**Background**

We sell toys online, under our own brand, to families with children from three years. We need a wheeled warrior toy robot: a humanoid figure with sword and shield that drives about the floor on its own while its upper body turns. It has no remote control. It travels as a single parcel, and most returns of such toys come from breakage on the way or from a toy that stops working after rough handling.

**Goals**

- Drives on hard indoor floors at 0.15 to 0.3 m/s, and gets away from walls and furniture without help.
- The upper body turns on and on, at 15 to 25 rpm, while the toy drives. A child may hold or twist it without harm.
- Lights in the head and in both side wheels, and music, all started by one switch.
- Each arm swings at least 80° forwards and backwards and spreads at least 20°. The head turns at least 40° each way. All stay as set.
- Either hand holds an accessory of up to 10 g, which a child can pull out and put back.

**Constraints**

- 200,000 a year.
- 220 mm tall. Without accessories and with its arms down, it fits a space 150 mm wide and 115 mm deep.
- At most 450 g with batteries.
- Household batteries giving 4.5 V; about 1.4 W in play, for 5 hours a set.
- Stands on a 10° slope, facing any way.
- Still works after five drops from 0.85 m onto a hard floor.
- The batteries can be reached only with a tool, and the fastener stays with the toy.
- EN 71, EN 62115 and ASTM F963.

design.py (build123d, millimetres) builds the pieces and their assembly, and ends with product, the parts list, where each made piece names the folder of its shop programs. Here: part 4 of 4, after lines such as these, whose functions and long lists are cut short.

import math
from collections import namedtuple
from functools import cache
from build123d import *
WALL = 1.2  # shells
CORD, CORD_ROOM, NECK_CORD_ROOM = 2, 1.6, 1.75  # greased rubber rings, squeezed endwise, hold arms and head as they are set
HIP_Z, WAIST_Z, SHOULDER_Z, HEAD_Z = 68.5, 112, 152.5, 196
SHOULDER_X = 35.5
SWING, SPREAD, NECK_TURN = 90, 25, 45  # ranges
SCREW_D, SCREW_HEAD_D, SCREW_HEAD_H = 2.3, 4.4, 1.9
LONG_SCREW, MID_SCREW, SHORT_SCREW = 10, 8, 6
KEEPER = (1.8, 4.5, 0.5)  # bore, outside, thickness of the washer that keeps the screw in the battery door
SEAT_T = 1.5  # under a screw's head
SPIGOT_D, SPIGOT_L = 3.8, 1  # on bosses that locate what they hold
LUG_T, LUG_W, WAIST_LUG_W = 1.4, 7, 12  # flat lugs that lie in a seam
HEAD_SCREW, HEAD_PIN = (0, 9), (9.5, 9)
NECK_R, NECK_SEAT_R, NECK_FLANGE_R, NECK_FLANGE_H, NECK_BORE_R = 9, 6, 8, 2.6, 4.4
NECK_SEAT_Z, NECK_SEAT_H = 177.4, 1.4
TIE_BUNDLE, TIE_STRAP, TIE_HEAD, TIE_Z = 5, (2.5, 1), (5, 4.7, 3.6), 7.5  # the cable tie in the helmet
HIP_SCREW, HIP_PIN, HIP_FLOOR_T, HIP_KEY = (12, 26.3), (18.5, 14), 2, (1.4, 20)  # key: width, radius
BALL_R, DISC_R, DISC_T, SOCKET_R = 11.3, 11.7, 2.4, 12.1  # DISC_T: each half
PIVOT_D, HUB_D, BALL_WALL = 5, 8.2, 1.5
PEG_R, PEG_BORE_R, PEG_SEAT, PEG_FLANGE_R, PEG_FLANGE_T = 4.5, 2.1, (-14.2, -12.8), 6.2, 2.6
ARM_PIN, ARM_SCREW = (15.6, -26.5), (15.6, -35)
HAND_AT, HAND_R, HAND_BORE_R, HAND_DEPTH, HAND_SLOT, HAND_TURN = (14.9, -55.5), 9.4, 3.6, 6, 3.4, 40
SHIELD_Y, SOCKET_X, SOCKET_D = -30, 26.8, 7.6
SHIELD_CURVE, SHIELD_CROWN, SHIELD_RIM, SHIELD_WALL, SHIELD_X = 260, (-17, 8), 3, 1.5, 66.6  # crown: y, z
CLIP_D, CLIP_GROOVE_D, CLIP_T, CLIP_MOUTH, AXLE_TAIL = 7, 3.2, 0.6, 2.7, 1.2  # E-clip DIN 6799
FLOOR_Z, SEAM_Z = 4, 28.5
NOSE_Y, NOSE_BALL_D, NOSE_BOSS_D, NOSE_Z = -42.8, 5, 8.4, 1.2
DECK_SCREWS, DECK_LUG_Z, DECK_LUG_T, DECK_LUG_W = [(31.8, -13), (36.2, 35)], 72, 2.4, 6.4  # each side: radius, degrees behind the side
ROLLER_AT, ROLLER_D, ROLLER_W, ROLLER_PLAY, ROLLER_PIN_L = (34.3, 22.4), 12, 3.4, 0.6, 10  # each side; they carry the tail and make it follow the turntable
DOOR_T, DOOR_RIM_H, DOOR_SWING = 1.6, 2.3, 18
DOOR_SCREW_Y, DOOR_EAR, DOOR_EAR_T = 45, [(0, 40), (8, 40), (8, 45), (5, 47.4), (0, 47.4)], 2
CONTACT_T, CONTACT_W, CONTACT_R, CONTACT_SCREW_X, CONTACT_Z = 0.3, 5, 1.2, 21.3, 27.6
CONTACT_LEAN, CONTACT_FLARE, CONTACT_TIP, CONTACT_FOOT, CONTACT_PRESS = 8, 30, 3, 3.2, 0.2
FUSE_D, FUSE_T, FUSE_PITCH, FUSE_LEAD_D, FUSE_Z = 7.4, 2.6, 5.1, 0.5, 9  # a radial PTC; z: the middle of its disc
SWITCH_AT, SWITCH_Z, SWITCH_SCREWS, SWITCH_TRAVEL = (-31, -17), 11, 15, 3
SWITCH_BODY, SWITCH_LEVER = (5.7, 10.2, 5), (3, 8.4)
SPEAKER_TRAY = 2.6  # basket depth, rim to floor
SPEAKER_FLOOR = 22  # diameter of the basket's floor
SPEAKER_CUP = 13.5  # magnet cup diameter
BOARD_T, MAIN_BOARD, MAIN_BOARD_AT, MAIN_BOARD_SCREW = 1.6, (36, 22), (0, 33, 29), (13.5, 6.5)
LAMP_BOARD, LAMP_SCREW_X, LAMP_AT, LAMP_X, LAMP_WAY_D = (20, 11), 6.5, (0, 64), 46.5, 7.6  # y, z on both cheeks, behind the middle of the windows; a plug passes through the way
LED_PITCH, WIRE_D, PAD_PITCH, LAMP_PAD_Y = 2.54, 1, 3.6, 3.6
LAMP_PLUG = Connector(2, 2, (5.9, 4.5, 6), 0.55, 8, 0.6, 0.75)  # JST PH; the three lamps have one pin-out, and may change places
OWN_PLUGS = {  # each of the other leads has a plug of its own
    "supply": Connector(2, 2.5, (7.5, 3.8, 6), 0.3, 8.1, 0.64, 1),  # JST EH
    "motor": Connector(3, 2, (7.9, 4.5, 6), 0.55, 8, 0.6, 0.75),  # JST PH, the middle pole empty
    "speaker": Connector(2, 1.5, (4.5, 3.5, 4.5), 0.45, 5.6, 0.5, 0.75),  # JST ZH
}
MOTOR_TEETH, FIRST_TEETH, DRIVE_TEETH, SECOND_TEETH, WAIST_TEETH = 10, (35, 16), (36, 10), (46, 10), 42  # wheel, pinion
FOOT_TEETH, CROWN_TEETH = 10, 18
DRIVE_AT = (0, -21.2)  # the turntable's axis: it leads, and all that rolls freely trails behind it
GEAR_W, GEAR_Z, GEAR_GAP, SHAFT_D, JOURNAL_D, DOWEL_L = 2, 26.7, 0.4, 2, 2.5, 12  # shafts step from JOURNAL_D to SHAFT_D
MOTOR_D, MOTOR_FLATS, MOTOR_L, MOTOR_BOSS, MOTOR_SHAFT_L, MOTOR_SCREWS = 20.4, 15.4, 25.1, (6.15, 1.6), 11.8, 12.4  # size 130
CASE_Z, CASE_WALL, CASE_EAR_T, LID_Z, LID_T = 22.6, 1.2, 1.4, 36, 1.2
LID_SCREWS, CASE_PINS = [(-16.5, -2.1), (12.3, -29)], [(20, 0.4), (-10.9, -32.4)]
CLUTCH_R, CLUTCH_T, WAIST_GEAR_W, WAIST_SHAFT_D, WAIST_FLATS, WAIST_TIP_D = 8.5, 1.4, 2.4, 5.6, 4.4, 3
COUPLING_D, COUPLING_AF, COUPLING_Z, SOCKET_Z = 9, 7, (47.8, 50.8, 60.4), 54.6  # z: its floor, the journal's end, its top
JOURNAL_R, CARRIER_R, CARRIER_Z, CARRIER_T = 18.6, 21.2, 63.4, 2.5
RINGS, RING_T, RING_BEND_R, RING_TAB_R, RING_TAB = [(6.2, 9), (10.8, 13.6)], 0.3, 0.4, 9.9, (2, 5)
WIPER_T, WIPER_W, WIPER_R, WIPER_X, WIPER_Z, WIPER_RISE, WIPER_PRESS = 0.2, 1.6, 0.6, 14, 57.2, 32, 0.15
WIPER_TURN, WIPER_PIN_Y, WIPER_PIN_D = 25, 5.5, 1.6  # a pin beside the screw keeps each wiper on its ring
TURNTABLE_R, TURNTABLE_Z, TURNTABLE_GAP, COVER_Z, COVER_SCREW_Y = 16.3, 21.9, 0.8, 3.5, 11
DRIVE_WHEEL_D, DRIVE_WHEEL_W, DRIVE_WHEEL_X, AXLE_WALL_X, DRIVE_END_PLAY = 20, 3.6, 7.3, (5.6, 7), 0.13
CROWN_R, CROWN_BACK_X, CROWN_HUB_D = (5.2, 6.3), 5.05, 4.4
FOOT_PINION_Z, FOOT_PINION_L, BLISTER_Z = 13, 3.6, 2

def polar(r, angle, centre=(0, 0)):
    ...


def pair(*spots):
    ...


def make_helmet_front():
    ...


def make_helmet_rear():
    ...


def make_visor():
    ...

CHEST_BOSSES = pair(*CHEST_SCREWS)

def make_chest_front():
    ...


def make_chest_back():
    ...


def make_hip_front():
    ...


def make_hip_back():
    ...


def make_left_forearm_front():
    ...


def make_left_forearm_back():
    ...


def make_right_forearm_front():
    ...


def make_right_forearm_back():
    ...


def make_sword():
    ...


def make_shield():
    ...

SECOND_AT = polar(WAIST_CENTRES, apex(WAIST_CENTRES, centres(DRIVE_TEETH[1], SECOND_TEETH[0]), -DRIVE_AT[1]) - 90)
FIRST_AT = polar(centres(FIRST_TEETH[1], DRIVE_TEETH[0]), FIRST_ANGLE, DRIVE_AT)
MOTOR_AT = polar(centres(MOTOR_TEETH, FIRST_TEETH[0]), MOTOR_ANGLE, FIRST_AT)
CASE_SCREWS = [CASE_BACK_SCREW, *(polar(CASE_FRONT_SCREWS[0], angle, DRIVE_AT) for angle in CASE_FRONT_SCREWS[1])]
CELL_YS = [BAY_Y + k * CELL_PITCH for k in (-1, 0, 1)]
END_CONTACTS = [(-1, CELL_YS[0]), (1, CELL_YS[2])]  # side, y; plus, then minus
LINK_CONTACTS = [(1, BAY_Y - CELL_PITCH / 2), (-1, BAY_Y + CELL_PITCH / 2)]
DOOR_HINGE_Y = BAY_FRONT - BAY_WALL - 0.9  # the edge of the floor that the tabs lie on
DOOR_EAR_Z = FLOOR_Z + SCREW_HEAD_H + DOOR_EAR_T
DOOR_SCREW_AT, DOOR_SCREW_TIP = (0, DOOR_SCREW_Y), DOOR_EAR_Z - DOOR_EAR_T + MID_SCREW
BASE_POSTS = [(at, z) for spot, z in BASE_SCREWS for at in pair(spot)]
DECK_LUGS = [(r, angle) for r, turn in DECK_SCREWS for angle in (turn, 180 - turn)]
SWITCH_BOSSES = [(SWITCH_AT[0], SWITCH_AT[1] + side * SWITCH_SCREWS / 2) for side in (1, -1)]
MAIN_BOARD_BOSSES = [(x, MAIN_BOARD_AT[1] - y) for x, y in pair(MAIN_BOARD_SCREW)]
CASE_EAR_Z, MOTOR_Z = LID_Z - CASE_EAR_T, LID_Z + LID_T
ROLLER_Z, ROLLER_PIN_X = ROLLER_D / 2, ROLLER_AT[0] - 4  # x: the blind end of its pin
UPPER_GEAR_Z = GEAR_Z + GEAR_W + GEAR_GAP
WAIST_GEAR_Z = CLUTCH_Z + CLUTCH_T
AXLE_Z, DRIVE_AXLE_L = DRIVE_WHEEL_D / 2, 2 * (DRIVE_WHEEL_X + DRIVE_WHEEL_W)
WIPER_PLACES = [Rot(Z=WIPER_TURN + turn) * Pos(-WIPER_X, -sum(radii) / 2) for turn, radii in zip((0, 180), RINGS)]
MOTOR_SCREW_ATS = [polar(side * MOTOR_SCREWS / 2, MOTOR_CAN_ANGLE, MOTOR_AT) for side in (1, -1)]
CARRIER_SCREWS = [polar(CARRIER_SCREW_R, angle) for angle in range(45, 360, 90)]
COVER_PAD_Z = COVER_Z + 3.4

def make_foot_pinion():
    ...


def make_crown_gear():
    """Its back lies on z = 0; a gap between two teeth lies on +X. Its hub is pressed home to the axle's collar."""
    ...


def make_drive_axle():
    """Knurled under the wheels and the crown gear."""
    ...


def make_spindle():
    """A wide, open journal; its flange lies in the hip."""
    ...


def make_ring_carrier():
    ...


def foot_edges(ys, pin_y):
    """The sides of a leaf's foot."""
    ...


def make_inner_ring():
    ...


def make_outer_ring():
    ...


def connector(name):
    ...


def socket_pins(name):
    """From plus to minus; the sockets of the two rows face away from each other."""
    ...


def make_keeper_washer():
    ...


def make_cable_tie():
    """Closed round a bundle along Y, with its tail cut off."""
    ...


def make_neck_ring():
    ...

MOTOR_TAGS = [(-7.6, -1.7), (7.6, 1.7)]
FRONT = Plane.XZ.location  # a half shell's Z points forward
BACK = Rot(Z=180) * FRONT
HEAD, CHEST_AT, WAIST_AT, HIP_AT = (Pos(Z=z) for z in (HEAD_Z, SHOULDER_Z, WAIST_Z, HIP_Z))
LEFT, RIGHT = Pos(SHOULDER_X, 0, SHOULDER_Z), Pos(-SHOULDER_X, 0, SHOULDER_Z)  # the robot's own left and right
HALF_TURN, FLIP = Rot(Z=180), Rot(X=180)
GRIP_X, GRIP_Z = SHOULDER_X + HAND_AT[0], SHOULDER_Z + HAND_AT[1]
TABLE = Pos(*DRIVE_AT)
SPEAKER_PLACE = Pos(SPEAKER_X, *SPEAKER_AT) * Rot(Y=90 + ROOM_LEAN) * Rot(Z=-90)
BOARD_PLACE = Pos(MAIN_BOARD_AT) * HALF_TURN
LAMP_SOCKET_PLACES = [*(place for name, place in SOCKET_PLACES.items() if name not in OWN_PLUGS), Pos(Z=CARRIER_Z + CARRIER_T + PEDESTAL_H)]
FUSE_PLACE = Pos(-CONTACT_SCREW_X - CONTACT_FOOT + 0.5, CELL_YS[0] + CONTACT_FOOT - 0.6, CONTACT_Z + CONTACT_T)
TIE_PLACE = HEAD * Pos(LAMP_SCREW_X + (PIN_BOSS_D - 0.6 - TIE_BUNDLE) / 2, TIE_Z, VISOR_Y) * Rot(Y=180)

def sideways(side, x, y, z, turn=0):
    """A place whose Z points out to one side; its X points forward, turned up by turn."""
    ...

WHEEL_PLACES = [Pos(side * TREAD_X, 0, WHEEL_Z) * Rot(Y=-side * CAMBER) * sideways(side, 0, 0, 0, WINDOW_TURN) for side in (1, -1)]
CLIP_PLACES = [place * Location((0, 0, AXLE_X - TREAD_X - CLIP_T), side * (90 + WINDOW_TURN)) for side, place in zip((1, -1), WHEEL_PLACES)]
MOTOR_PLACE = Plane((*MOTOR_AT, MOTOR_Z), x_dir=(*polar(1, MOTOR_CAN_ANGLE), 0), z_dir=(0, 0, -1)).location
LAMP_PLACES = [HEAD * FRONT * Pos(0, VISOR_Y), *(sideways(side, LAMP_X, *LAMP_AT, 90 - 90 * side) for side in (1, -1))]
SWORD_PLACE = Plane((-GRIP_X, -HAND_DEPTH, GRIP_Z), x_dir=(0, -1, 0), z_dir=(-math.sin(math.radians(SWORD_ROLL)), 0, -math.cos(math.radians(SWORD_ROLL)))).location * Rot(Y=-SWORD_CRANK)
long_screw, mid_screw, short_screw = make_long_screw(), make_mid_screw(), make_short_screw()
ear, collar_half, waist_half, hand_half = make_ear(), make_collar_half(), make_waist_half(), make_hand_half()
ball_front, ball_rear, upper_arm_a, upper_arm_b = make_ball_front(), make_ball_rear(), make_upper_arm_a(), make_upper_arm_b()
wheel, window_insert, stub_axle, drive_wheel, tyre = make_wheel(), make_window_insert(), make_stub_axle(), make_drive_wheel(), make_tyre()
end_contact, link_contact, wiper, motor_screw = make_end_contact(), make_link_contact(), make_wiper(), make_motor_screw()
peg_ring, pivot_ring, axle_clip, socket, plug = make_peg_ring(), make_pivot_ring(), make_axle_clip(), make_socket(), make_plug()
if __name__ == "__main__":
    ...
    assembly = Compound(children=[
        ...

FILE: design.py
        TABLE * sideways(1, -DRIVE_AXLE_L / 2, 0, AXLE_Z) * make_drive_axle(),  # Drive axle-1
        TABLE * Pos(Z=FOOT_PINION_Z) * make_foot_pinion(),  # Foot pinion-1
        TABLE * sideways(-1, -CROWN_BACK_X, 0, AXLE_Z, 90) * make_crown_gear(),  # Crown gear-1
        *[TABLE * sideways(side, DRIVE_WHEEL_X + DRIVE_WHEEL_W / 2, 0, AXLE_Z) * drive_wheel for side in (1, -1)],  # Drive wheel
        *[TABLE * sideways(side, DRIVE_WHEEL_X + DRIVE_WHEEL_W / 2, 0, AXLE_Z) * tyre for side in (1, -1)],  # Tyre
        Location() * make_ring_carrier(),  # Ring carrier-1
        Pos(Z=CARRIER_Z - RING_T) * HALF_TURN * make_inner_ring(),  # Inner ring-1
        Pos(Z=CARRIER_Z - RING_T) * HALF_TURN * make_outer_ring(),  # Outer ring-1
        Location() * make_spindle(),  # Spindle-1
        HIP_AT * FRONT * make_hip_front(),  # Hip front-1
        HIP_AT * BACK * make_hip_back(),  # Hip back-1
        *[WAIST_AT * side * waist_half for side in (FRONT, BACK)],  # Waist half
        CHEST_AT * FRONT * make_chest_front(),  # Chest front-1
        CHEST_AT * BACK * make_chest_back(),  # Chest back-1
        *[CHEST_AT * side * collar_half for side in (FRONT, BACK)],  # Collar half
        HEAD * FRONT * make_helmet_front(),  # Helmet front-1
        HEAD * BACK * make_helmet_rear(),  # Helmet rear-1
        HEAD * FRONT * make_visor(),  # Visor-1
        TIE_PLACE * make_cable_tie(),  # Cable tie-1
        *[HEAD * side * ear for side in (FRONT, BACK)],  # Ear
        *[place * ball_front for place in (LEFT * FRONT, RIGHT * FRONT * HALF_TURN)],  # Ball front
        *[place * ball_rear for place in (LEFT * BACK * HALF_TURN, RIGHT * BACK)],  # Ball rear
        Pos(Z=NECK_SEAT_Z - NECK_CORD_ROOM / 2) * make_neck_ring(),  # Neck ring-1
        *[sideways(side, SHOULDER_X + PEG_SEAT[1] + CORD_ROOM / 2, 0, SHOULDER_Z) * peg_ring for side in (1, -1)],  # Peg ring
        *[arm * FRONT * Pos(Z=DISC_T + CORD_ROOM / 2) * pivot_ring for arm in (LEFT, RIGHT)],  # Pivot ring
        *[place * upper_arm_a for place in (LEFT * FRONT, RIGHT * BACK)],  # Upper arm A
        *[place * upper_arm_b for place in (LEFT * BACK, RIGHT * FRONT)],  # Upper arm B
        LEFT * FRONT * make_left_forearm_front(),  # Left forearm front-1
        LEFT * BACK * make_left_forearm_back(),  # Left forearm back-1
        RIGHT * FRONT * make_right_forearm_front(),  # Right forearm front-1
        RIGHT * BACK * make_right_forearm_back(),  # Right forearm back-1
        *[arm * Location((*HAND_AT, 0), HAND_TURN) * face * hand_half for arm in (LEFT * FRONT, RIGHT * BACK) for face in (Location(), FLIP)],  # Hand half
        SWORD_PLACE * make_sword(),  # Sword-1
        sideways(1, SHIELD_X, 0, SHOULDER_Z + SHIELD_Y, 180) * make_shield(),  # Shield-1
        *[HEAD * BACK * Pos(*HEAD_SCREW, SEAT_T) * long_screw],  # Head screw
        *[CHEST_AT * BACK * Pos(*at, LUG_T + SPIGOT_L + SEAT_T) * long_screw for at in CHEST_BOSSES],  # Chest screw
        *[HIP_AT * BACK * Pos(*at, LUG_T + SEAT_T) * long_screw for at in pair(HIP_SCREW)],  # Hip screw
        *[arm * BACK * Pos(Z=DISC_T + SEAT_T) * long_screw for arm in (LEFT, RIGHT)],  # Shoulder screw
        *[arm * BACK * Pos(*at, LUG_T + SEAT_T) * long_screw for arm, at in zip((LEFT, RIGHT), pair(ARM_SCREW)[::-1])],  # Forearm screw
        *[Pos(*at, z - SEAT_T) * FLIP * long_screw for at, z in BASE_POSTS],  # Base screw
        *[Pos(*at, MOTOR_Z) * long_screw for at in CASE_SCREWS],  # Gearbox screw
        *[Pos(*at, MOTOR_Z) * short_screw for at in LID_SCREWS],  # Lid screw
        *[Pos(Z=COUPLING_Z[0] + CLUTCH_T) * long_screw],  # Clutch screw
        *[Pos(*at, CARRIER_Z) * FLIP * mid_screw for at in CARRIER_SCREWS],  # Carrier screw
        *[TABLE * Pos(0, side * COVER_SCREW_Y, COVER_PAD_Z - CASE_WALL) * FLIP * mid_screw for side in (1, -1)],  # Cover screw
        *[Pos(*polar(*spot), DECK_LUG_Z - DECK_LUG_T) * FLIP * mid_screw for spot in DECK_LUGS],  # Deck screw
        Pos(*DOOR_SCREW_AT, DOOR_EAR_Z - DOOR_EAR_T) * FLIP * mid_screw,  # Door screw-1
        Pos(*DOOR_SCREW_AT, DOOR_EAR_Z) * make_keeper_washer(),  # Keeper washer-1
        *[Pos(side * CONTACT_SCREW_X, y, CONTACT_Z + CONTACT_T) * short_screw for side, y in END_CONTACTS + LINK_CONTACTS],  # Contact screw
        *[Pos(*at, SWITCH_Z + 0.5) * short_screw for at in SWITCH_BOSSES],  # Switch screw
        *[Pos(*at, MAIN_BOARD_AT[2] + BOARD_T) * mid_screw for at in MAIN_BOARD_BOSSES],  # Board screw
        *[place * Pos(*at, BOARD_T) * mid_screw for place in LAMP_PLACES[1:] for at in pair((LAMP_SCREW_X, 0))],  # Lamp screw
        *[place * Pos(Z=WIPER_Z + WIPER_T) * short_screw for place in WIPER_PLACES],  # Wiper screw
        *[Pos(*at, LID_Z) * FLIP * motor_screw for at in MOTOR_SCREW_ATS],  # Motor screw
    ])

    WHITE, NAVY = "#f3f3f6 plastic", "#14265e plastic"
    X, Y, Z = [1, 0, 0], [0, 1, 0], [0, 0, 1]
    TO_LEFT, TO_RIGHT, FORWARD, BACKWARD, UP, DOWN = X, [-1, 0, 0], [0, -1, 0], Y, Z, [0, 0, -1]
    WHEEL_AXES = [list(Plane(place).z_dir) for place in WHEEL_PLACES]
    DRIVE_RATIO = FIRST_TEETH[0] / MOTOR_TEETH * DRIVE_TEETH[0] / FIRST_TEETH[1]
    WAIST_RATIO = DRIVE_RATIO * SECOND_TEETH[0] / DRIVE_TEETH[1] * WAIST_TEETH / SECOND_TEETH[1]
    MOTOR_RPM, CLUTCH_SLIP = 2900, 0.038  # at its rated 0.6 mN m; N m
    MOTOR_NAME, SWITCH_NAME = "small brushed DC motor 130, 4.5 V, 3600 rpm, 0.5 A stalled, with pinion fitted", "panel slide switch SPDT with ears, 3 mm travel, 1 A 30 V"
    SPEAKER_NAME = "small loudspeaker 28 x 5, 8 ohm, 0.5 W"

    def made(material, finish, *names, **more):
        return {name: {"folder": name.lower().replace(" ", "_"), "material": material, "finish": finish, **more} for name in names}

    def bought(what, *names):
        return {name: {"bought": what} for name in names}

    def copies(name, *numbers):
        return [f"{name}-{k}" for k in numbers]

    def put(names, way=None, travel=30, **more):
        return {"put": [names] if isinstance(names, str) else names, **({"from": way, "travel": travel} if way else {}), **more}

    def hinge(name, on, moves, at, axis, **more):
        return {"name": name, "type": "hinge", "on": on, "moves": moves, "at": list(at), "axis": axis, **more}

    def arm_steps(k, side, front, back):
        return [put(front), put(back, BACKWARD), put(f"Pivot ring-{k}", FORWARD), put(f"Ball front-{k}", FORWARD), put(f"Ball rear-{k}", BACKWARD),
                put(f"Shoulder screw-{k}", BACKWARD), put(f"Peg ring-{k}", in_place="opened"),
                put(f"{side} forearm front-1", FORWARD), put(f"Hand half-{3 * k - 2}", BACKWARD), put(f"Hand half-{k + 1}", BACKWARD),
                put(f"{side} forearm back-1", BACKWARD), put(f"Forearm screw-{k}", BACKWARD)]

    def wire(colour, first_way, last_way, *spots, first_on="base", last_on=None):
        ways = [first_way, *(list((Vector(b) - Vector(a)).normalized()) for a, b in zip(spots, spots[2:])), last_way]
        body, count = last_on or (first_on, 0)
        through = [[first_on if k < len(spots) - count else body, list(spot), way] for k, (spot, way) in enumerate(zip(spots, ways))]
        return {"d": WIRE_D, "finish": f"{colour} plastic", "through": through}

    def on(place, x, y, z=0):
        return tuple((place * Pos(x, y, z)).position)

    def pad(name, k):
        """Where a wire leaves its plug on the main board; k is -1 for its plus and 1 for its minus."""
        x, y = socket_pins(name)[0 if k < 0 else -1]
        return on(BOARD_PLACE, x, y, BOARD_T + connector(name).top)

    def lamp_pad(number, k):
        return on(LAMP_PLACES[number], k * PAD_PITCH / 2, LAMP_PAD_Y)

    def tied(k, y):
        """Where a wire lies in the cable tie, beside the boss."""
        return tuple(TIE_PLACE.position + Vector(WIRE_D * 0.7 - TIE_BUNDLE / 2, y, k * WIRE_D / 2))

    def speaker_pad(k):
        return on(SPEAKER_PLACE, k * SPEAKER_CUP * 0.1, -(SPEAKER_FLOOR + SPEAKER_CUP) / 4, -SPEAKER_TRAY - 1.3)

    def motor_lead(k):
        """The last stretch of a wire, over the motor's end to a tag."""
        x, y = MOTOR_TAGS[k > 0]
        return [on(MOTOR_PLACE, 18, k - 6, 5 - MOTOR_L), on(MOTOR_PLACE, x + 6, y - 5.5, -MOTOR_L - 2), on(MOTOR_PLACE, x + 0.2, y, -MOTOR_L - 1.8)]

    POLES = ((-1, "red"), (1, "black"))
    BOARD_SOCKETS, BOARD_PLUGS = ([*copies(part, 1, 2, 3), *(f"{name} {part}-1".capitalize() for name in OWN_PLUGS)] for part in ("Socket", "Plug"))
    SWITCH_PIN_Z, TAB_Z = SWITCH_Z + SWITCH_BODY[2] + 3, CARRIER_Z + RING_TAB[1] - 1
    FOOT_Z, WIPER_TOP, WIPER_EDGE = CONTACT_Z + CONTACT_T, WIPER_Z + WIPER_T, foot_edges([0], WIPER_PIN_Y)[1]

    product = {
        "name": "Wheeled warrior toy robot",
        "yearly": 200000,
        "pieces": {
            **made("ABS", WHITE, "Chassis", "Base top", "Battery door", "Ball plug", "Hip front", "Hip back", "Chest front", "Chest back", "Helmet front", "Helmet rear",
                   "Ball front", "Ball rear", "Left forearm front", "Left forearm back", "Right forearm front", "Right forearm back", "Turntable cover", "Ring carrier", "Sword", "Shield"),
            **made("ABS", NAVY, "Deck", "Wheel", "Waist half", "Collar half", "Ear", "Upper arm A", "Upper arm B", "Hand half"),
            **made("acetal (POM)", "black plastic", "Gear case", "Gear lid"),
            **made("PC", "#0f2a96 plastic", "Visor"),
            **made("PC", "clear", "Window insert"),
            **made("acetal (POM)", "white plastic", "Drive gear", "Waist gear", "Foot pinion", "Spindle", "Roller"),
            **made("PA6", "#e8dfb8 plastic", "First gear", "Second gear", "Crown gear", "Waist shaft", "Clutch disc", "Coupling", "Turntable"),  # these run on acetal or steel
            **made("PP", "white plastic", "Drive wheel"),
            **made("TPE", "black rubber", "Tyre"),
            **made("cold-heading steel C10C", "nickel", "Stub axle", "Drive shaft", "Drive axle"),
            **made("spring steel", "steel", "Clutch spring"),
            **made("spring steel", "nickel", "End contact", "Link contact", flexible=True),
            **made("phosphor bronze", "bronze", "Wiper", flexible=True),
            **made("brass C260", "brass", "Inner ring", "Outer ring"),
            **made("FR4", "green plastic", "Main board", "Lamp board"),
            **bought(f"TAPPING {SCREW_D}x{LONG_SCREW}", "Head screw", "Chest screw", "Hip screw", "Shoulder screw", "Forearm screw", "Base screw", "Gearbox screw", "Clutch screw"),
            **bought(f"TAPPING {SCREW_D}x{MID_SCREW}", "Carrier screw", "Cover screw", "Deck screw", "Door screw", "Board screw", "Lamp screw"),
            **bought(f"TAPPING {SCREW_D}x{SHORT_SCREW}", "Lid screw", "Contact screw", "Switch screw", "Wiper screw"),
            **bought("ISO7045 M2x4", "Motor screw"),  # with a locking patch on the thread
            "Keeper washer": {"bought": "nylon retaining washer {} x {} x {}".format(*KEEPER), "material": "pa66", "finish": "natural white nylon", "grams": 0.01, "flexible": True},
            "Axle clip": {"bought": f"DIN6799 {CLIP_GROOVE_D}", "flexible": True},
            "Cable tie": {"bought": "cable tie 2.5 x 100, nylon, 80 N", "material": "pa66", "finish": "natural white nylon", "grams": 0.1, "flexible": True},
            "Socket": {"bought": "board socket JST B2B-PH-K, 2 poles, 2 A", "material": "pa66", "finish": "white plastic", "grams": 0.13},
            "Plug": {"bought": "keyed plug JST PHR-2 with crimp terminals, 2 poles, 2 A", "material": "pa66", "finish": "white plastic", "grams": 0.1},
            "Supply socket": {"bought": "board socket JST B2B-EH-A, 2 poles, 3 A", "material": "pa66", "finish": "white plastic", "grams": 0.16},
            "Supply plug": {"bought": "keyed plug JST EHR-2 with crimp terminals, 2 poles, 3 A", "material": "pa66", "finish": "white plastic", "grams": 0.13},
            "Motor socket": {"bought": "board socket JST B3B-PH-K, 3 poles, 2 A", "material": "pa66", "finish": "white plastic", "grams": 0.18},
            "Motor plug": {"bought": "keyed plug JST PHR-3 with crimp terminals, 3 poles, 2 A", "material": "pa66", "finish": "white plastic", "grams": 0.13},
            "Speaker socket": {"bought": "board socket JST B2B-ZR, 2 poles, 1 A", "material": "pa66", "finish": "white plastic", "grams": 0.07},
            "Speaker plug": {"bought": "keyed plug JST ZHR-2 with crimp terminals, 2 poles, 1 A", "material": "pa66", "finish": "white plastic", "grams": 0.05},
            **bought(f"ISO2338 {SHAFT_D}x{DOWEL_L}", "Gear pin"),
            "Roller pin": {"bought": f"knurled pin {SHAFT_D} x {ROLLER_PIN_L}, steel, 3 mm of straight knurl at one end", "material": "steel", "finish": "nickel", "grams": 0.25},
            **bought(f"BALL {NOSE_BALL_D}", "Nose ball"),
            "Cell": {"bought": "CELL AA", "grams": 23},  # alkaline
            **{f"{name} ring": {"bought": f"ORING {bore:g}x{CORD}"} for name, bore in (("Neck", 2 * NECK_SEAT_R), ("Peg", 2 * PEG_R), ("Pivot", PIVOT_D))},
            "Motor": {"bought": MOTOR_NAME, "material": "steel", "finish": "zinc steel", "grams": 23,
                      "threads": [{"male": False, "d": 2, "pitch": 0.4, "from": [x, y, 0], "to": [x, y, -3.5]} for x, y in pair((MOTOR_SCREWS / 2, 0))]},
            "Motor shaft": {"bought": MOTOR_NAME, "material": "steel", "finish": "steel", "grams": 1},
            "Motor pinion": {"bought": MOTOR_NAME, "material": "pom", "finish": "white plastic", "grams": 0.12},
            "Fuse": {"bought": "resettable fuse, radial PTC, holds 0.5 A, trips at 1 A, 60 V", "material": "epoxy", "finish": "yellow", "grams": 0.3},
            "Switch": {"bought": SWITCH_NAME, "material": "zinc steel", "finish": "zinc steel", "grams": 1},
            "Switch lever": {"bought": SWITCH_NAME, "material": "pom", "finish": "black plastic", "grams": 0.1},
            "Speaker basket": {"bought": SPEAKER_NAME, "material": "zinc steel", "finish": "zinc steel", "grams": 5.2},
            "Speaker cone": {"bought": SPEAKER_NAME, "material": "paper or polyester film", "finish": "black", "grams": 0.16, "flexible": True},
            "Speaker gasket": {"bought": SPEAKER_NAME, "material": "grey board", "finish": "grey", "grams": 0.08},
            "Speaker terminals": {"bought": SPEAKER_NAME, "material": "epoxy board with solder pads", "finish": "green", "grams": 0.03},
            "LED": {"bought": "leaded lamp, blue LED 3 mm, wide-angle (100 degrees), 3 V 20 mA", "material": "epoxy", "finish": "clear", "grams": 0.15},
        },
        "bodies": {
            "base": ["Chassis-1"],  # the nose ball is free to roll in its cup
            "left roller": ["Roller-1"],
            "right roller": ["Roller-2"],
            "left wheel": ["Wheel-1", "Window insert-1", "Stub axle-1", "Axle clip-1"],
            "right wheel": ["Wheel-2", "Window insert-2", "Stub axle-2", "Axle clip-2"],
            "rotor": ["Motor shaft-1", "Motor pinion-1"],
            "first gear": ["First gear-1"],
            "drive shaft": ["Drive shaft-1", "Drive gear-1", "Foot pinion-1"],
            "second gear": ["Second gear-1"],
            "turntable": ["Turntable-1", "Turntable cover-1", *copies("Cover screw", 1, 2)],
            "drive wheels": ["Drive axle-1", "Crown gear-1", *copies("Drive wheel", 1, 2), *copies("Tyre", 1, 2)],
            "switch lever": ["Switch lever-1"],
            "waist gear": ["Waist gear-1"],
            # The coupling's flats drive the ring carrier, with 4 degrees of backlash each way
            "upper body": ["Waist shaft-1", "Clutch disc-1", "Clutch spring-1", "Coupling-1", "Clutch screw-1", "Ring carrier-1", "Inner ring-1", "Outer ring-1",
                           *copies("Carrier screw", 1, 2, 3, 4), "Socket-4", "Plug-4", "Spindle-1", "Hip front-1", "Hip back-1", *copies("Hip screw", 1, 2), *copies("Waist half", 1, 2), "Chest front-1", "Chest back-1",
                           *copies("Chest screw", 1, 2, 3, 4), *copies("Collar half", 1, 2), "Neck ring-1"],
            "head": ["Helmet front-1", "Helmet rear-1", "Visor-1", *copies("Ear", 1, 2), "Lamp board-1", "LED-1", "Cable tie-1", "Head screw-1"],
            "left shoulder": ["Ball front-1", "Ball rear-1", "Shoulder screw-1", "Peg ring-1", "Pivot ring-1"],
            "right shoulder": ["Ball front-2", "Ball rear-2", "Shoulder screw-2", "Peg ring-2", "Pivot ring-2"],
            "left arm": ["Upper arm A-1", "Upper arm B-1", "Left forearm front-1", "Left forearm back-1", "Forearm screw-1", *copies("Hand half", 1, 2), "Shield-1"],
            "right arm": ["Upper arm A-2", "Upper arm B-2", "Right forearm front-1", "Right forearm back-1", "Forearm screw-2", *copies("Hand half", 3, 4), "Sword-1"],
        },
        "joins": [
            *[[f"{a}-{k}", f"{b}-{k}", how] for k in (1, 2) for a, b, how in (("Stub axle", "Wheel", "press"), ("Axle clip", "Stub axle", "snap"), ("Window insert", "Wheel", "glue"))],
            *[[f"Tyre-{k}", f"Drive wheel-{k}", "press"] for k in (1, 2)],  # stretched over the bead
            *[[name, "Drive axle-1", "press"] for name in ("Crown gear-1", *copies("Drive wheel", 1, 2))],
            *[[name, "Drive shaft-1", "press"] for name in ("Drive gear-1", "Foot pinion-1")],
            *[[f"{pin_name}-{k}", seat, "press"] for pin_name, seat in (("Gear pin", "Gear case-1"), ("Roller pin", "Chassis-1")) for k in (1, 2)],
            ["Ball plug-1", "Chassis-1", "glue"], ["Speaker gasket-1", "Chassis-1", "glue"],
            ["Inner ring-1", "Ring carrier-1", "glue"], ["Outer ring-1", "Ring carrier-1", "glue"], ["Socket-4", "Ring carrier-1", "glue"], ["Fuse-1", "End contact-1", "solder"],
            *[[f"LED-{k}", f"Lamp board-{k}", "solder"] for k in (1, 2, 3)],
            *[[name, "Main board-1", "solder"] for name in BOARD_SOCKETS],
            *[[*mates, "press"] for mates in (*zip(BOARD_PLUGS, BOARD_SOCKETS), ("Plug-4", "Socket-4"))],  # held by their spring contacts
            ["Cable tie-1", "Helmet rear-1", "tie"],
            *[["Sword-1", name, "press"] for name in copies("Hand half", 3, 4)], ["Shield-1", "Left forearm front-1", "press"],  # both pull out by hand and fit either hand
        ],
        "joints": [
            hinge("waist", "base", "waist gear", (0, 0, WAIST_GEAR_Z), Z),
            # The spring's 11 N clamp the waist gear, dry, between flange and disc; it slips when a child holds or twists the body.
            hinge("clutch", "waist gear", "upper body", (0, 0, HIP_Z - 1), Z, holds_by=["Clutch disc-1", "Waist gear-1"]),
            hinge("second gear", "base", "second gear", (*SECOND_AT, UPPER_GEAR_Z), Z),
            hinge("drive shaft", "base", "drive shaft", (*DRIVE_AT, GEAR_Z), Z),
            hinge("first gear", "base", "first gear", (*FIRST_AT, GEAR_Z), Z),
            hinge("rotor", "base", "rotor", (*MOTOR_AT, MOTOR_Z), Z),
            hinge("turntable", "base", "turntable", (*DRIVE_AT, CASE_Z), Z),
            hinge("drive wheels", "turntable", "drive wheels", (*DRIVE_AT, AXLE_Z), X),
            # The side wheels also float up and down in their slots
            hinge("left wheel", "base", "left wheel", WHEEL_PLACES[0].position, WHEEL_AXES[0]),
            hinge("right wheel", "base", "right wheel", WHEEL_PLACES[1].position, WHEEL_AXES[1]),
            *[hinge(f"{name} roller", "base", f"{name} roller", (*at, ROLLER_Z), X) for name, at in zip(("left", "right"), pair(ROLLER_AT))],
            # The rings hold about 150 mN m at the neck, 190 in the swing and 75 in the spread; a loaded arm asks 15.
            hinge("neck", "upper body", "head", (0, 0, NECK_SEAT_Z), Z, range=[-NECK_TURN, NECK_TURN], holds_by=["Neck ring-1", "Helmet front-1"]),
            hinge("left swing", "upper body", "left shoulder", LEFT.position, TO_RIGHT, range=[-SWING, SWING], holds_by=["Peg ring-1", "Chest front-1"]),
            # On the way back, the sword's leaning blade passes outside the wheel.
            hinge("right swing", "upper body", "right shoulder", RIGHT.position, TO_RIGHT, range=[-SWING, SWING], holds_by=["Peg ring-2", "Chest front-1"]),
            hinge("left spread", "left shoulder", "left arm", LEFT.position, FORWARD, range=[0, SPREAD], holds_by=["Pivot ring-1", "Upper arm A-1"]),
            hinge("right spread", "right shoulder", "right arm", RIGHT.position, BACKWARD, range=[0, SPREAD], holds_by=["Pivot ring-2", "Upper arm B-2"]),
            {"name": "switch", "type": "slide", "on": "base", "moves": "switch lever", "at": [*SWITCH_AT, SWITCH_Z], "axis": Y, "range": [0, SWITCH_TRAVEL]},
        ],
        "stops": [
            *[{"joint": "neck", "at": at, "between": ["Helmet front-1", "Collar half-1"]} for at in (-NECK_TURN, NECK_TURN)],
            *[{"joint": f"{side} swing", "at": at, "between": [f"Ball front-{k}", "Chest back-1"]} for k, side in ((1, "left"), (2, "right")) for at in (-SWING, SWING)],
            *[{"joint": f"{side} spread", "at": at, "between": [arm, f"Ball front-{k}"]} for k, side, arm in ((1, "left", "Upper arm A-1"), (2, "right", "Upper arm B-2")) for at in (0, SPREAD)],
        ],
        "couples": [
            {"follows": "second gear", "drive": "waist", "ratio": -WAIST_TEETH / SECOND_TEETH[1], "between": ["Second gear-1", "Waist gear-1"]},
            {"follows": "drive shaft", "drive": "second gear", "ratio": -SECOND_TEETH[0] / DRIVE_TEETH[1], "between": ["Drive gear-1", "Second gear-1"]},
            {"follows": "first gear", "drive": "drive shaft", "ratio": -DRIVE_TEETH[0] / FIRST_TEETH[1], "between": ["First gear-1", "Drive gear-1"]},
            {"follows": "rotor", "drive": "first gear", "ratio": -FIRST_TEETH[0] / MOTOR_TEETH, "between": ["Motor pinion-1", "First gear-1"]},
            {"follows": "drive wheels", "drive": "drive shaft", "ratio": -FOOT_TEETH / CROWN_TEETH, "between": ["Crown gear-1", "Foot pinion-1"]},
        ],
        "drives": [
            {"joint": "waist", "by": ["Motor-1", "Motor shaft-1"], "rated": CLUTCH_SLIP, "peak": CLUTCH_SLIP, "speed": 6 * MOTOR_RPM / WAIST_RATIO},
        ],
        "rolls": {"along": FORWARD, "wheels": [["drive wheels", "Tyre-1"], ["left wheel", "Wheel-1"], ["right wheel", "Wheel-2"], ["left roller", "Roller-1"], ["right roller", "Roller-2"]],
                  "driven_by": "drive wheels"},
        "tools": [{"on": f"Hand half-{k}", "at": [side * GRIP_X, 0, GRIP_Z], "payload_kg": 0.01} for k, side in ((1, 1), (4, -1))],
        "bends": [["Wiper-1", "Inner ring-1"], ["Wiper-2", "Outer ring-1"]],

        # One rail: three AA cells, 4.5 V, 0.3 A running and 0.7 A stalled, in 28 AWG wire.
        # Plus contact > fuse (trips at 1 A) > slide switch (the only stop; off as drawn) > socket "supply" > polarity diode D2; minus contact > the same socket.
        # Motor: fuse F1 (holds its running 0.13 A, trips at 0.3 A when it stalls), Q1, socket "motor". Speaker: Q2, socket "speaker".
        # Wheel lamps: U1, sockets "left lamp" and "right lamp"; each LED has 100 ohm.
        # Visor lamp: U1, socket "visor" > wipers > slip rings > socket on the ring carrier > up through spindle, waist and neck > cable tie. There are no sensors.
        "cables": [
            wire("red", TO_RIGHT, DOWN, on(FUSE_PLACE, -FUSE_LEAD_D / 2, FUSE_PITCH, 3), (-30, 9, 30), (-33, -2, 29), (-33.5, -14, 27), (*SWITCH_AT, SWITCH_PIN_Z)),
            wire("red", UP, DOWN, (SWITCH_AT[0], SWITCH_AT[1] + SWITCH_TRAVEL, SWITCH_PIN_Z), (-35, -9, 26), (-35, 6, 33), (-27, 19, 42), (-12, 24, 46), pad("supply", -1)),
            wire("black", UP, DOWN, (CONTACT_SCREW_X + 2.4, CELL_YS[2] + 2.4, FOOT_Z), (21, 34, 39), (4, 30, 47), pad("supply", 1)),
            *[wire(colour, UP, list((Plane(MOTOR_PLACE).y_dir - Plane(MOTOR_PLACE).x_dir).normalized()), pad("motor", k), (k - 17, 36, 48), (k - 28, 14, 45), *motor_lead(k)) for k, colour in POLES],
            *[wire(colour, UP, TO_LEFT, pad("speaker", k), (18, 36, 48 + k), (27, 16, 46 + k), (29.5, -6, 35 + k), speaker_pad(k)) for k, colour in POLES],
            *[wire(colour, UP, [side, 0, 0], pad(name, k), (side * 9, 38, 52 + k), (side * 23, 21, 57 + k), (side * 36, *lamp_pad(number, k)[1:]), lamp_pad(number, k))
              for name, number, side in (("left lamp", 1, 1), ("right lamp", 2, -1)) for k, colour in POLES],
            wire("black", UP, list(-Plane(WIPER_PLACES[0]).y_dir), pad("visor", 1), (0, 22, 46), (-17, 9, 54), *(on(WIPER_PLACES[0], -2, WIPER_EDGE + more, WIPER_TOP) for more in (5, 0))),
            wire("red", UP, list(Plane(WIPER_PLACES[1]).x_dir), pad("visor", -1), (10, 25, 46), (20, 23, 50), (20, 19, 56), on(WIPER_PLACES[1], -CONTACT_FOOT, 2, WIPER_TOP)),
            *[wire(colour, [k, 0, 0], [k, 0, 0], (-k * (RING_TAB_R - RING_T / 2), 0, TAB_Z), (-k * (LAMP_PLUG.pitch + LAMP_PLUG.pin_d) / 2, 0, TAB_Z), first_on="upper body") for k, colour in POLES],
            *[wire(colour, UP, FORWARD, on(LAMP_SOCKET_PLACES[-1], -k * LAMP_PLUG.pitch / 2, 0, LAMP_PLUG.top), (-k, 9, HIP_Z + 19), (-k, 0, WAIST_Z - 14), (-k, 0, WAIST_Z + 21), (-k, 0, SHOULDER_Z - 7),
                   (-k, 0, NECK_SEAT_Z + 4), (-3 - k, 7, HEAD_Z - 6), (-4, 14, HEAD_Z - 2 + k / 2), (3, 16, HEAD_Z + k / 2), tied(k, 3), tied(k, -1.5), lamp_pad(0, k),
                   first_on="upper body", last_on=("head", 6)) for k, colour in POLES],
        ],
        # The rubber rings that are "opened" are stretched over their flanges, and each wire is soldered as its piece goes in
        "order": [
            put("Chassis-1"), put("Nose ball-1", DOWN), put("Ball plug-1", DOWN), put(copies("Roller", 1, 2), DOWN), put("Roller pin-1", TO_LEFT), put("Roller pin-2", TO_RIGHT),
            put([*copies("End contact", 1, 2), *copies("Link contact", 1, 2)], UP, 90), put(copies("Contact screw", 1, 2, 3, 4), UP, 90), put("Fuse-1", UP, 90),
            put(["Switch-1", "Switch lever-1"], UP, 90), put(copies("Switch screw", 1, 2), UP, 90),
            put([f"Speaker {part}-1" for part in ("basket", "cone", "gasket", "terminals")], UP, 90),
            {"group": "board", "steps": [put("Main board-1"), put(BOARD_SOCKETS, UP)]}, put("@board", UP, 60), put(copies("Board screw", 1, 2), UP, 60),
            *[step for k, out in ((1, TO_LEFT), (2, TO_RIGHT)) for step in (
                {"group": f"lamp {k}", "steps": [put(f"Lamp board-{k + 1}"), put(f"LED-{k + 1}", out)]}, put(f"@lamp {k}", out), put(copies("Lamp screw", 2 * k - 1, 2 * k), out),
                {"group": f"wheel {k}", "steps": [put(f"Wheel-{k}"), *(put(f"{name}-{k}", [-v for v in WHEEL_AXES[k - 1]]) for name in ("Window insert", "Stub axle"))]},
                put(f"@wheel {k}", WHEEL_AXES[k - 1]), put(f"Axle clip-{k}", list(Plane(CLIP_PLACES[k - 1]).x_dir * -1), 60))],
            {"group": "gearbox", "steps": [
                put("Gear case-1"), put(copies("Gear pin", 1, 2), UP), put("Turntable-1", DOWN),
                {"group": "upright shaft", "steps": [put("Drive shaft-1"), put("Drive gear-1", UP)]}, put("@upright shaft", UP, 40), put("Foot pinion-1", DOWN),
                {"group": "axle", "steps": [put("Drive axle-1"), put("Crown gear-1", TO_LEFT), put("Drive wheel-1", TO_LEFT), put("Drive wheel-2", TO_RIGHT), put("Tyre-1", TO_LEFT), put("Tyre-2", TO_RIGHT)]},
                put("@axle", DOWN), put("Turntable cover-1", DOWN), put(copies("Cover screw", 1, 2), DOWN),
                put("First gear-1", UP), put("Second gear-1", UP),
                {"group": "clutch", "steps": [put("Waist shaft-1"), *[put(f"{name}-1", UP) for name in ("Waist gear", "Clutch disc", "Clutch spring", "Coupling", "Clutch screw")]]}, put("@clutch", UP),
                {"group": "lid", "steps": [put("Gear lid-1"), put(["Motor-1", "Motor shaft-1", "Motor pinion-1"], UP), put(copies("Motor screw", 1, 2), DOWN),
                                           put(copies("Wiper", 1, 2), UP), put(copies("Wiper screw", 1, 2), UP)]}, put("@lid", UP, 40), put(copies("Lid screw", 1, 2), UP, 40)]},
            put("@gearbox", UP, 90), put(copies("Gearbox screw", 1, 2, 3), UP, 60), put(BOARD_PLUGS, UP, 60),
            {"group": "top", "steps": [
                put("Base top-1"), put("Deck-1", UP), put(copies("Deck screw", 1, 2, 3, 4), DOWN, 60),
                {"group": "figure", "steps": [
                    put("Chest front-1"),
                    {"group": "head", "steps": [
                        put("Collar half-1"), put("Collar half-2", BACKWARD), put("Neck ring-1", in_place="opened"), put("Helmet front-1", FORWARD),
                        {"group": "back of the head", "steps": [
                            put("Helmet rear-1"), put(copies("Ear", 1, 2), FORWARD),
                            {"group": "visor lamp", "steps": [put("Lamp board-1"), put("LED-1", FORWARD)]}, put("@visor lamp", FORWARD), put("Cable tie-1", in_place="tied"), put("Visor-1", FORWARD)]},
                        put("@back of the head", BACKWARD, 45), put("Head screw-1", BACKWARD)]},
                    put("@head", BACKWARD, 45), put("Waist half-1", BACKWARD), put("Waist half-2", BACKWARD),
                    {"group": "left arm", "steps": arm_steps(1, "Left", "Upper arm A-1", "Upper arm B-1")}, put("@left arm", BACKWARD),
                    {"group": "right arm", "steps": arm_steps(2, "Right", "Upper arm B-2", "Upper arm A-2")}, put("@right arm", BACKWARD),
                    put("Chest back-1", BACKWARD), put(copies("Chest screw", 1, 2, 3, 4), BACKWARD),
                    put("Hip front-1", FORWARD, 45), put("Spindle-1", BACKWARD, 55), put("Hip back-1", BACKWARD, 55), put(copies("Hip screw", 1, 2), BACKWARD)]},
                put("@figure", UP),
                {"group": "slip rings", "steps": [put("Ring carrier-1"), put(["Inner ring-1", "Outer ring-1"], DOWN), put("Socket-4", UP), put("Plug-4", UP)]},
                put("@slip rings", DOWN, 55), put(copies("Carrier screw", 1, 2, 3, 4), DOWN, 50)]},
            put("@top", UP, 70), put(copies("Base screw", 1, 2, 3, 4), DOWN, 65),
            *[put(name, DOWN) for name in copies("Cell", 1, 2, 3)], put("Keeper washer-1", DOWN),
            put("Battery door-1", [0, *polar(1, -DOOR_SWING)], 12, turn={"at": [0, DOOR_HINGE_Y, FLOOR_Z + WALL], "axis": TO_RIGHT, "angle": DOOR_SWING}),
            put("Door screw-1", DOWN), put("Sword-1", FORWARD), put("Shield-1", TO_LEFT),
        ],
        "show": [
            {"move": {"right swing": 70, "left spread": SPREAD, "neck": -30, "switch": SWITCH_TRAVEL}, "seconds": 1.2},
            {"light": True, "move": {"waist": -220}, "seconds": 2, "steady": True},
            {"move": {"waist": -330, "right spread": SPREAD, "left swing": 45, "neck": 30}, "seconds": 1, "steady": True},
            {"move": {"waist": -495}, "seconds": 1.5, "steady": True},
            {"move": {"turntable": -180}, "seconds": 0.5},
        ],
        "spec": {"size": [None, None, 220], "grams": 335, "volts": 4.5, "watts": 1.4, "run_hours": 5},
    }
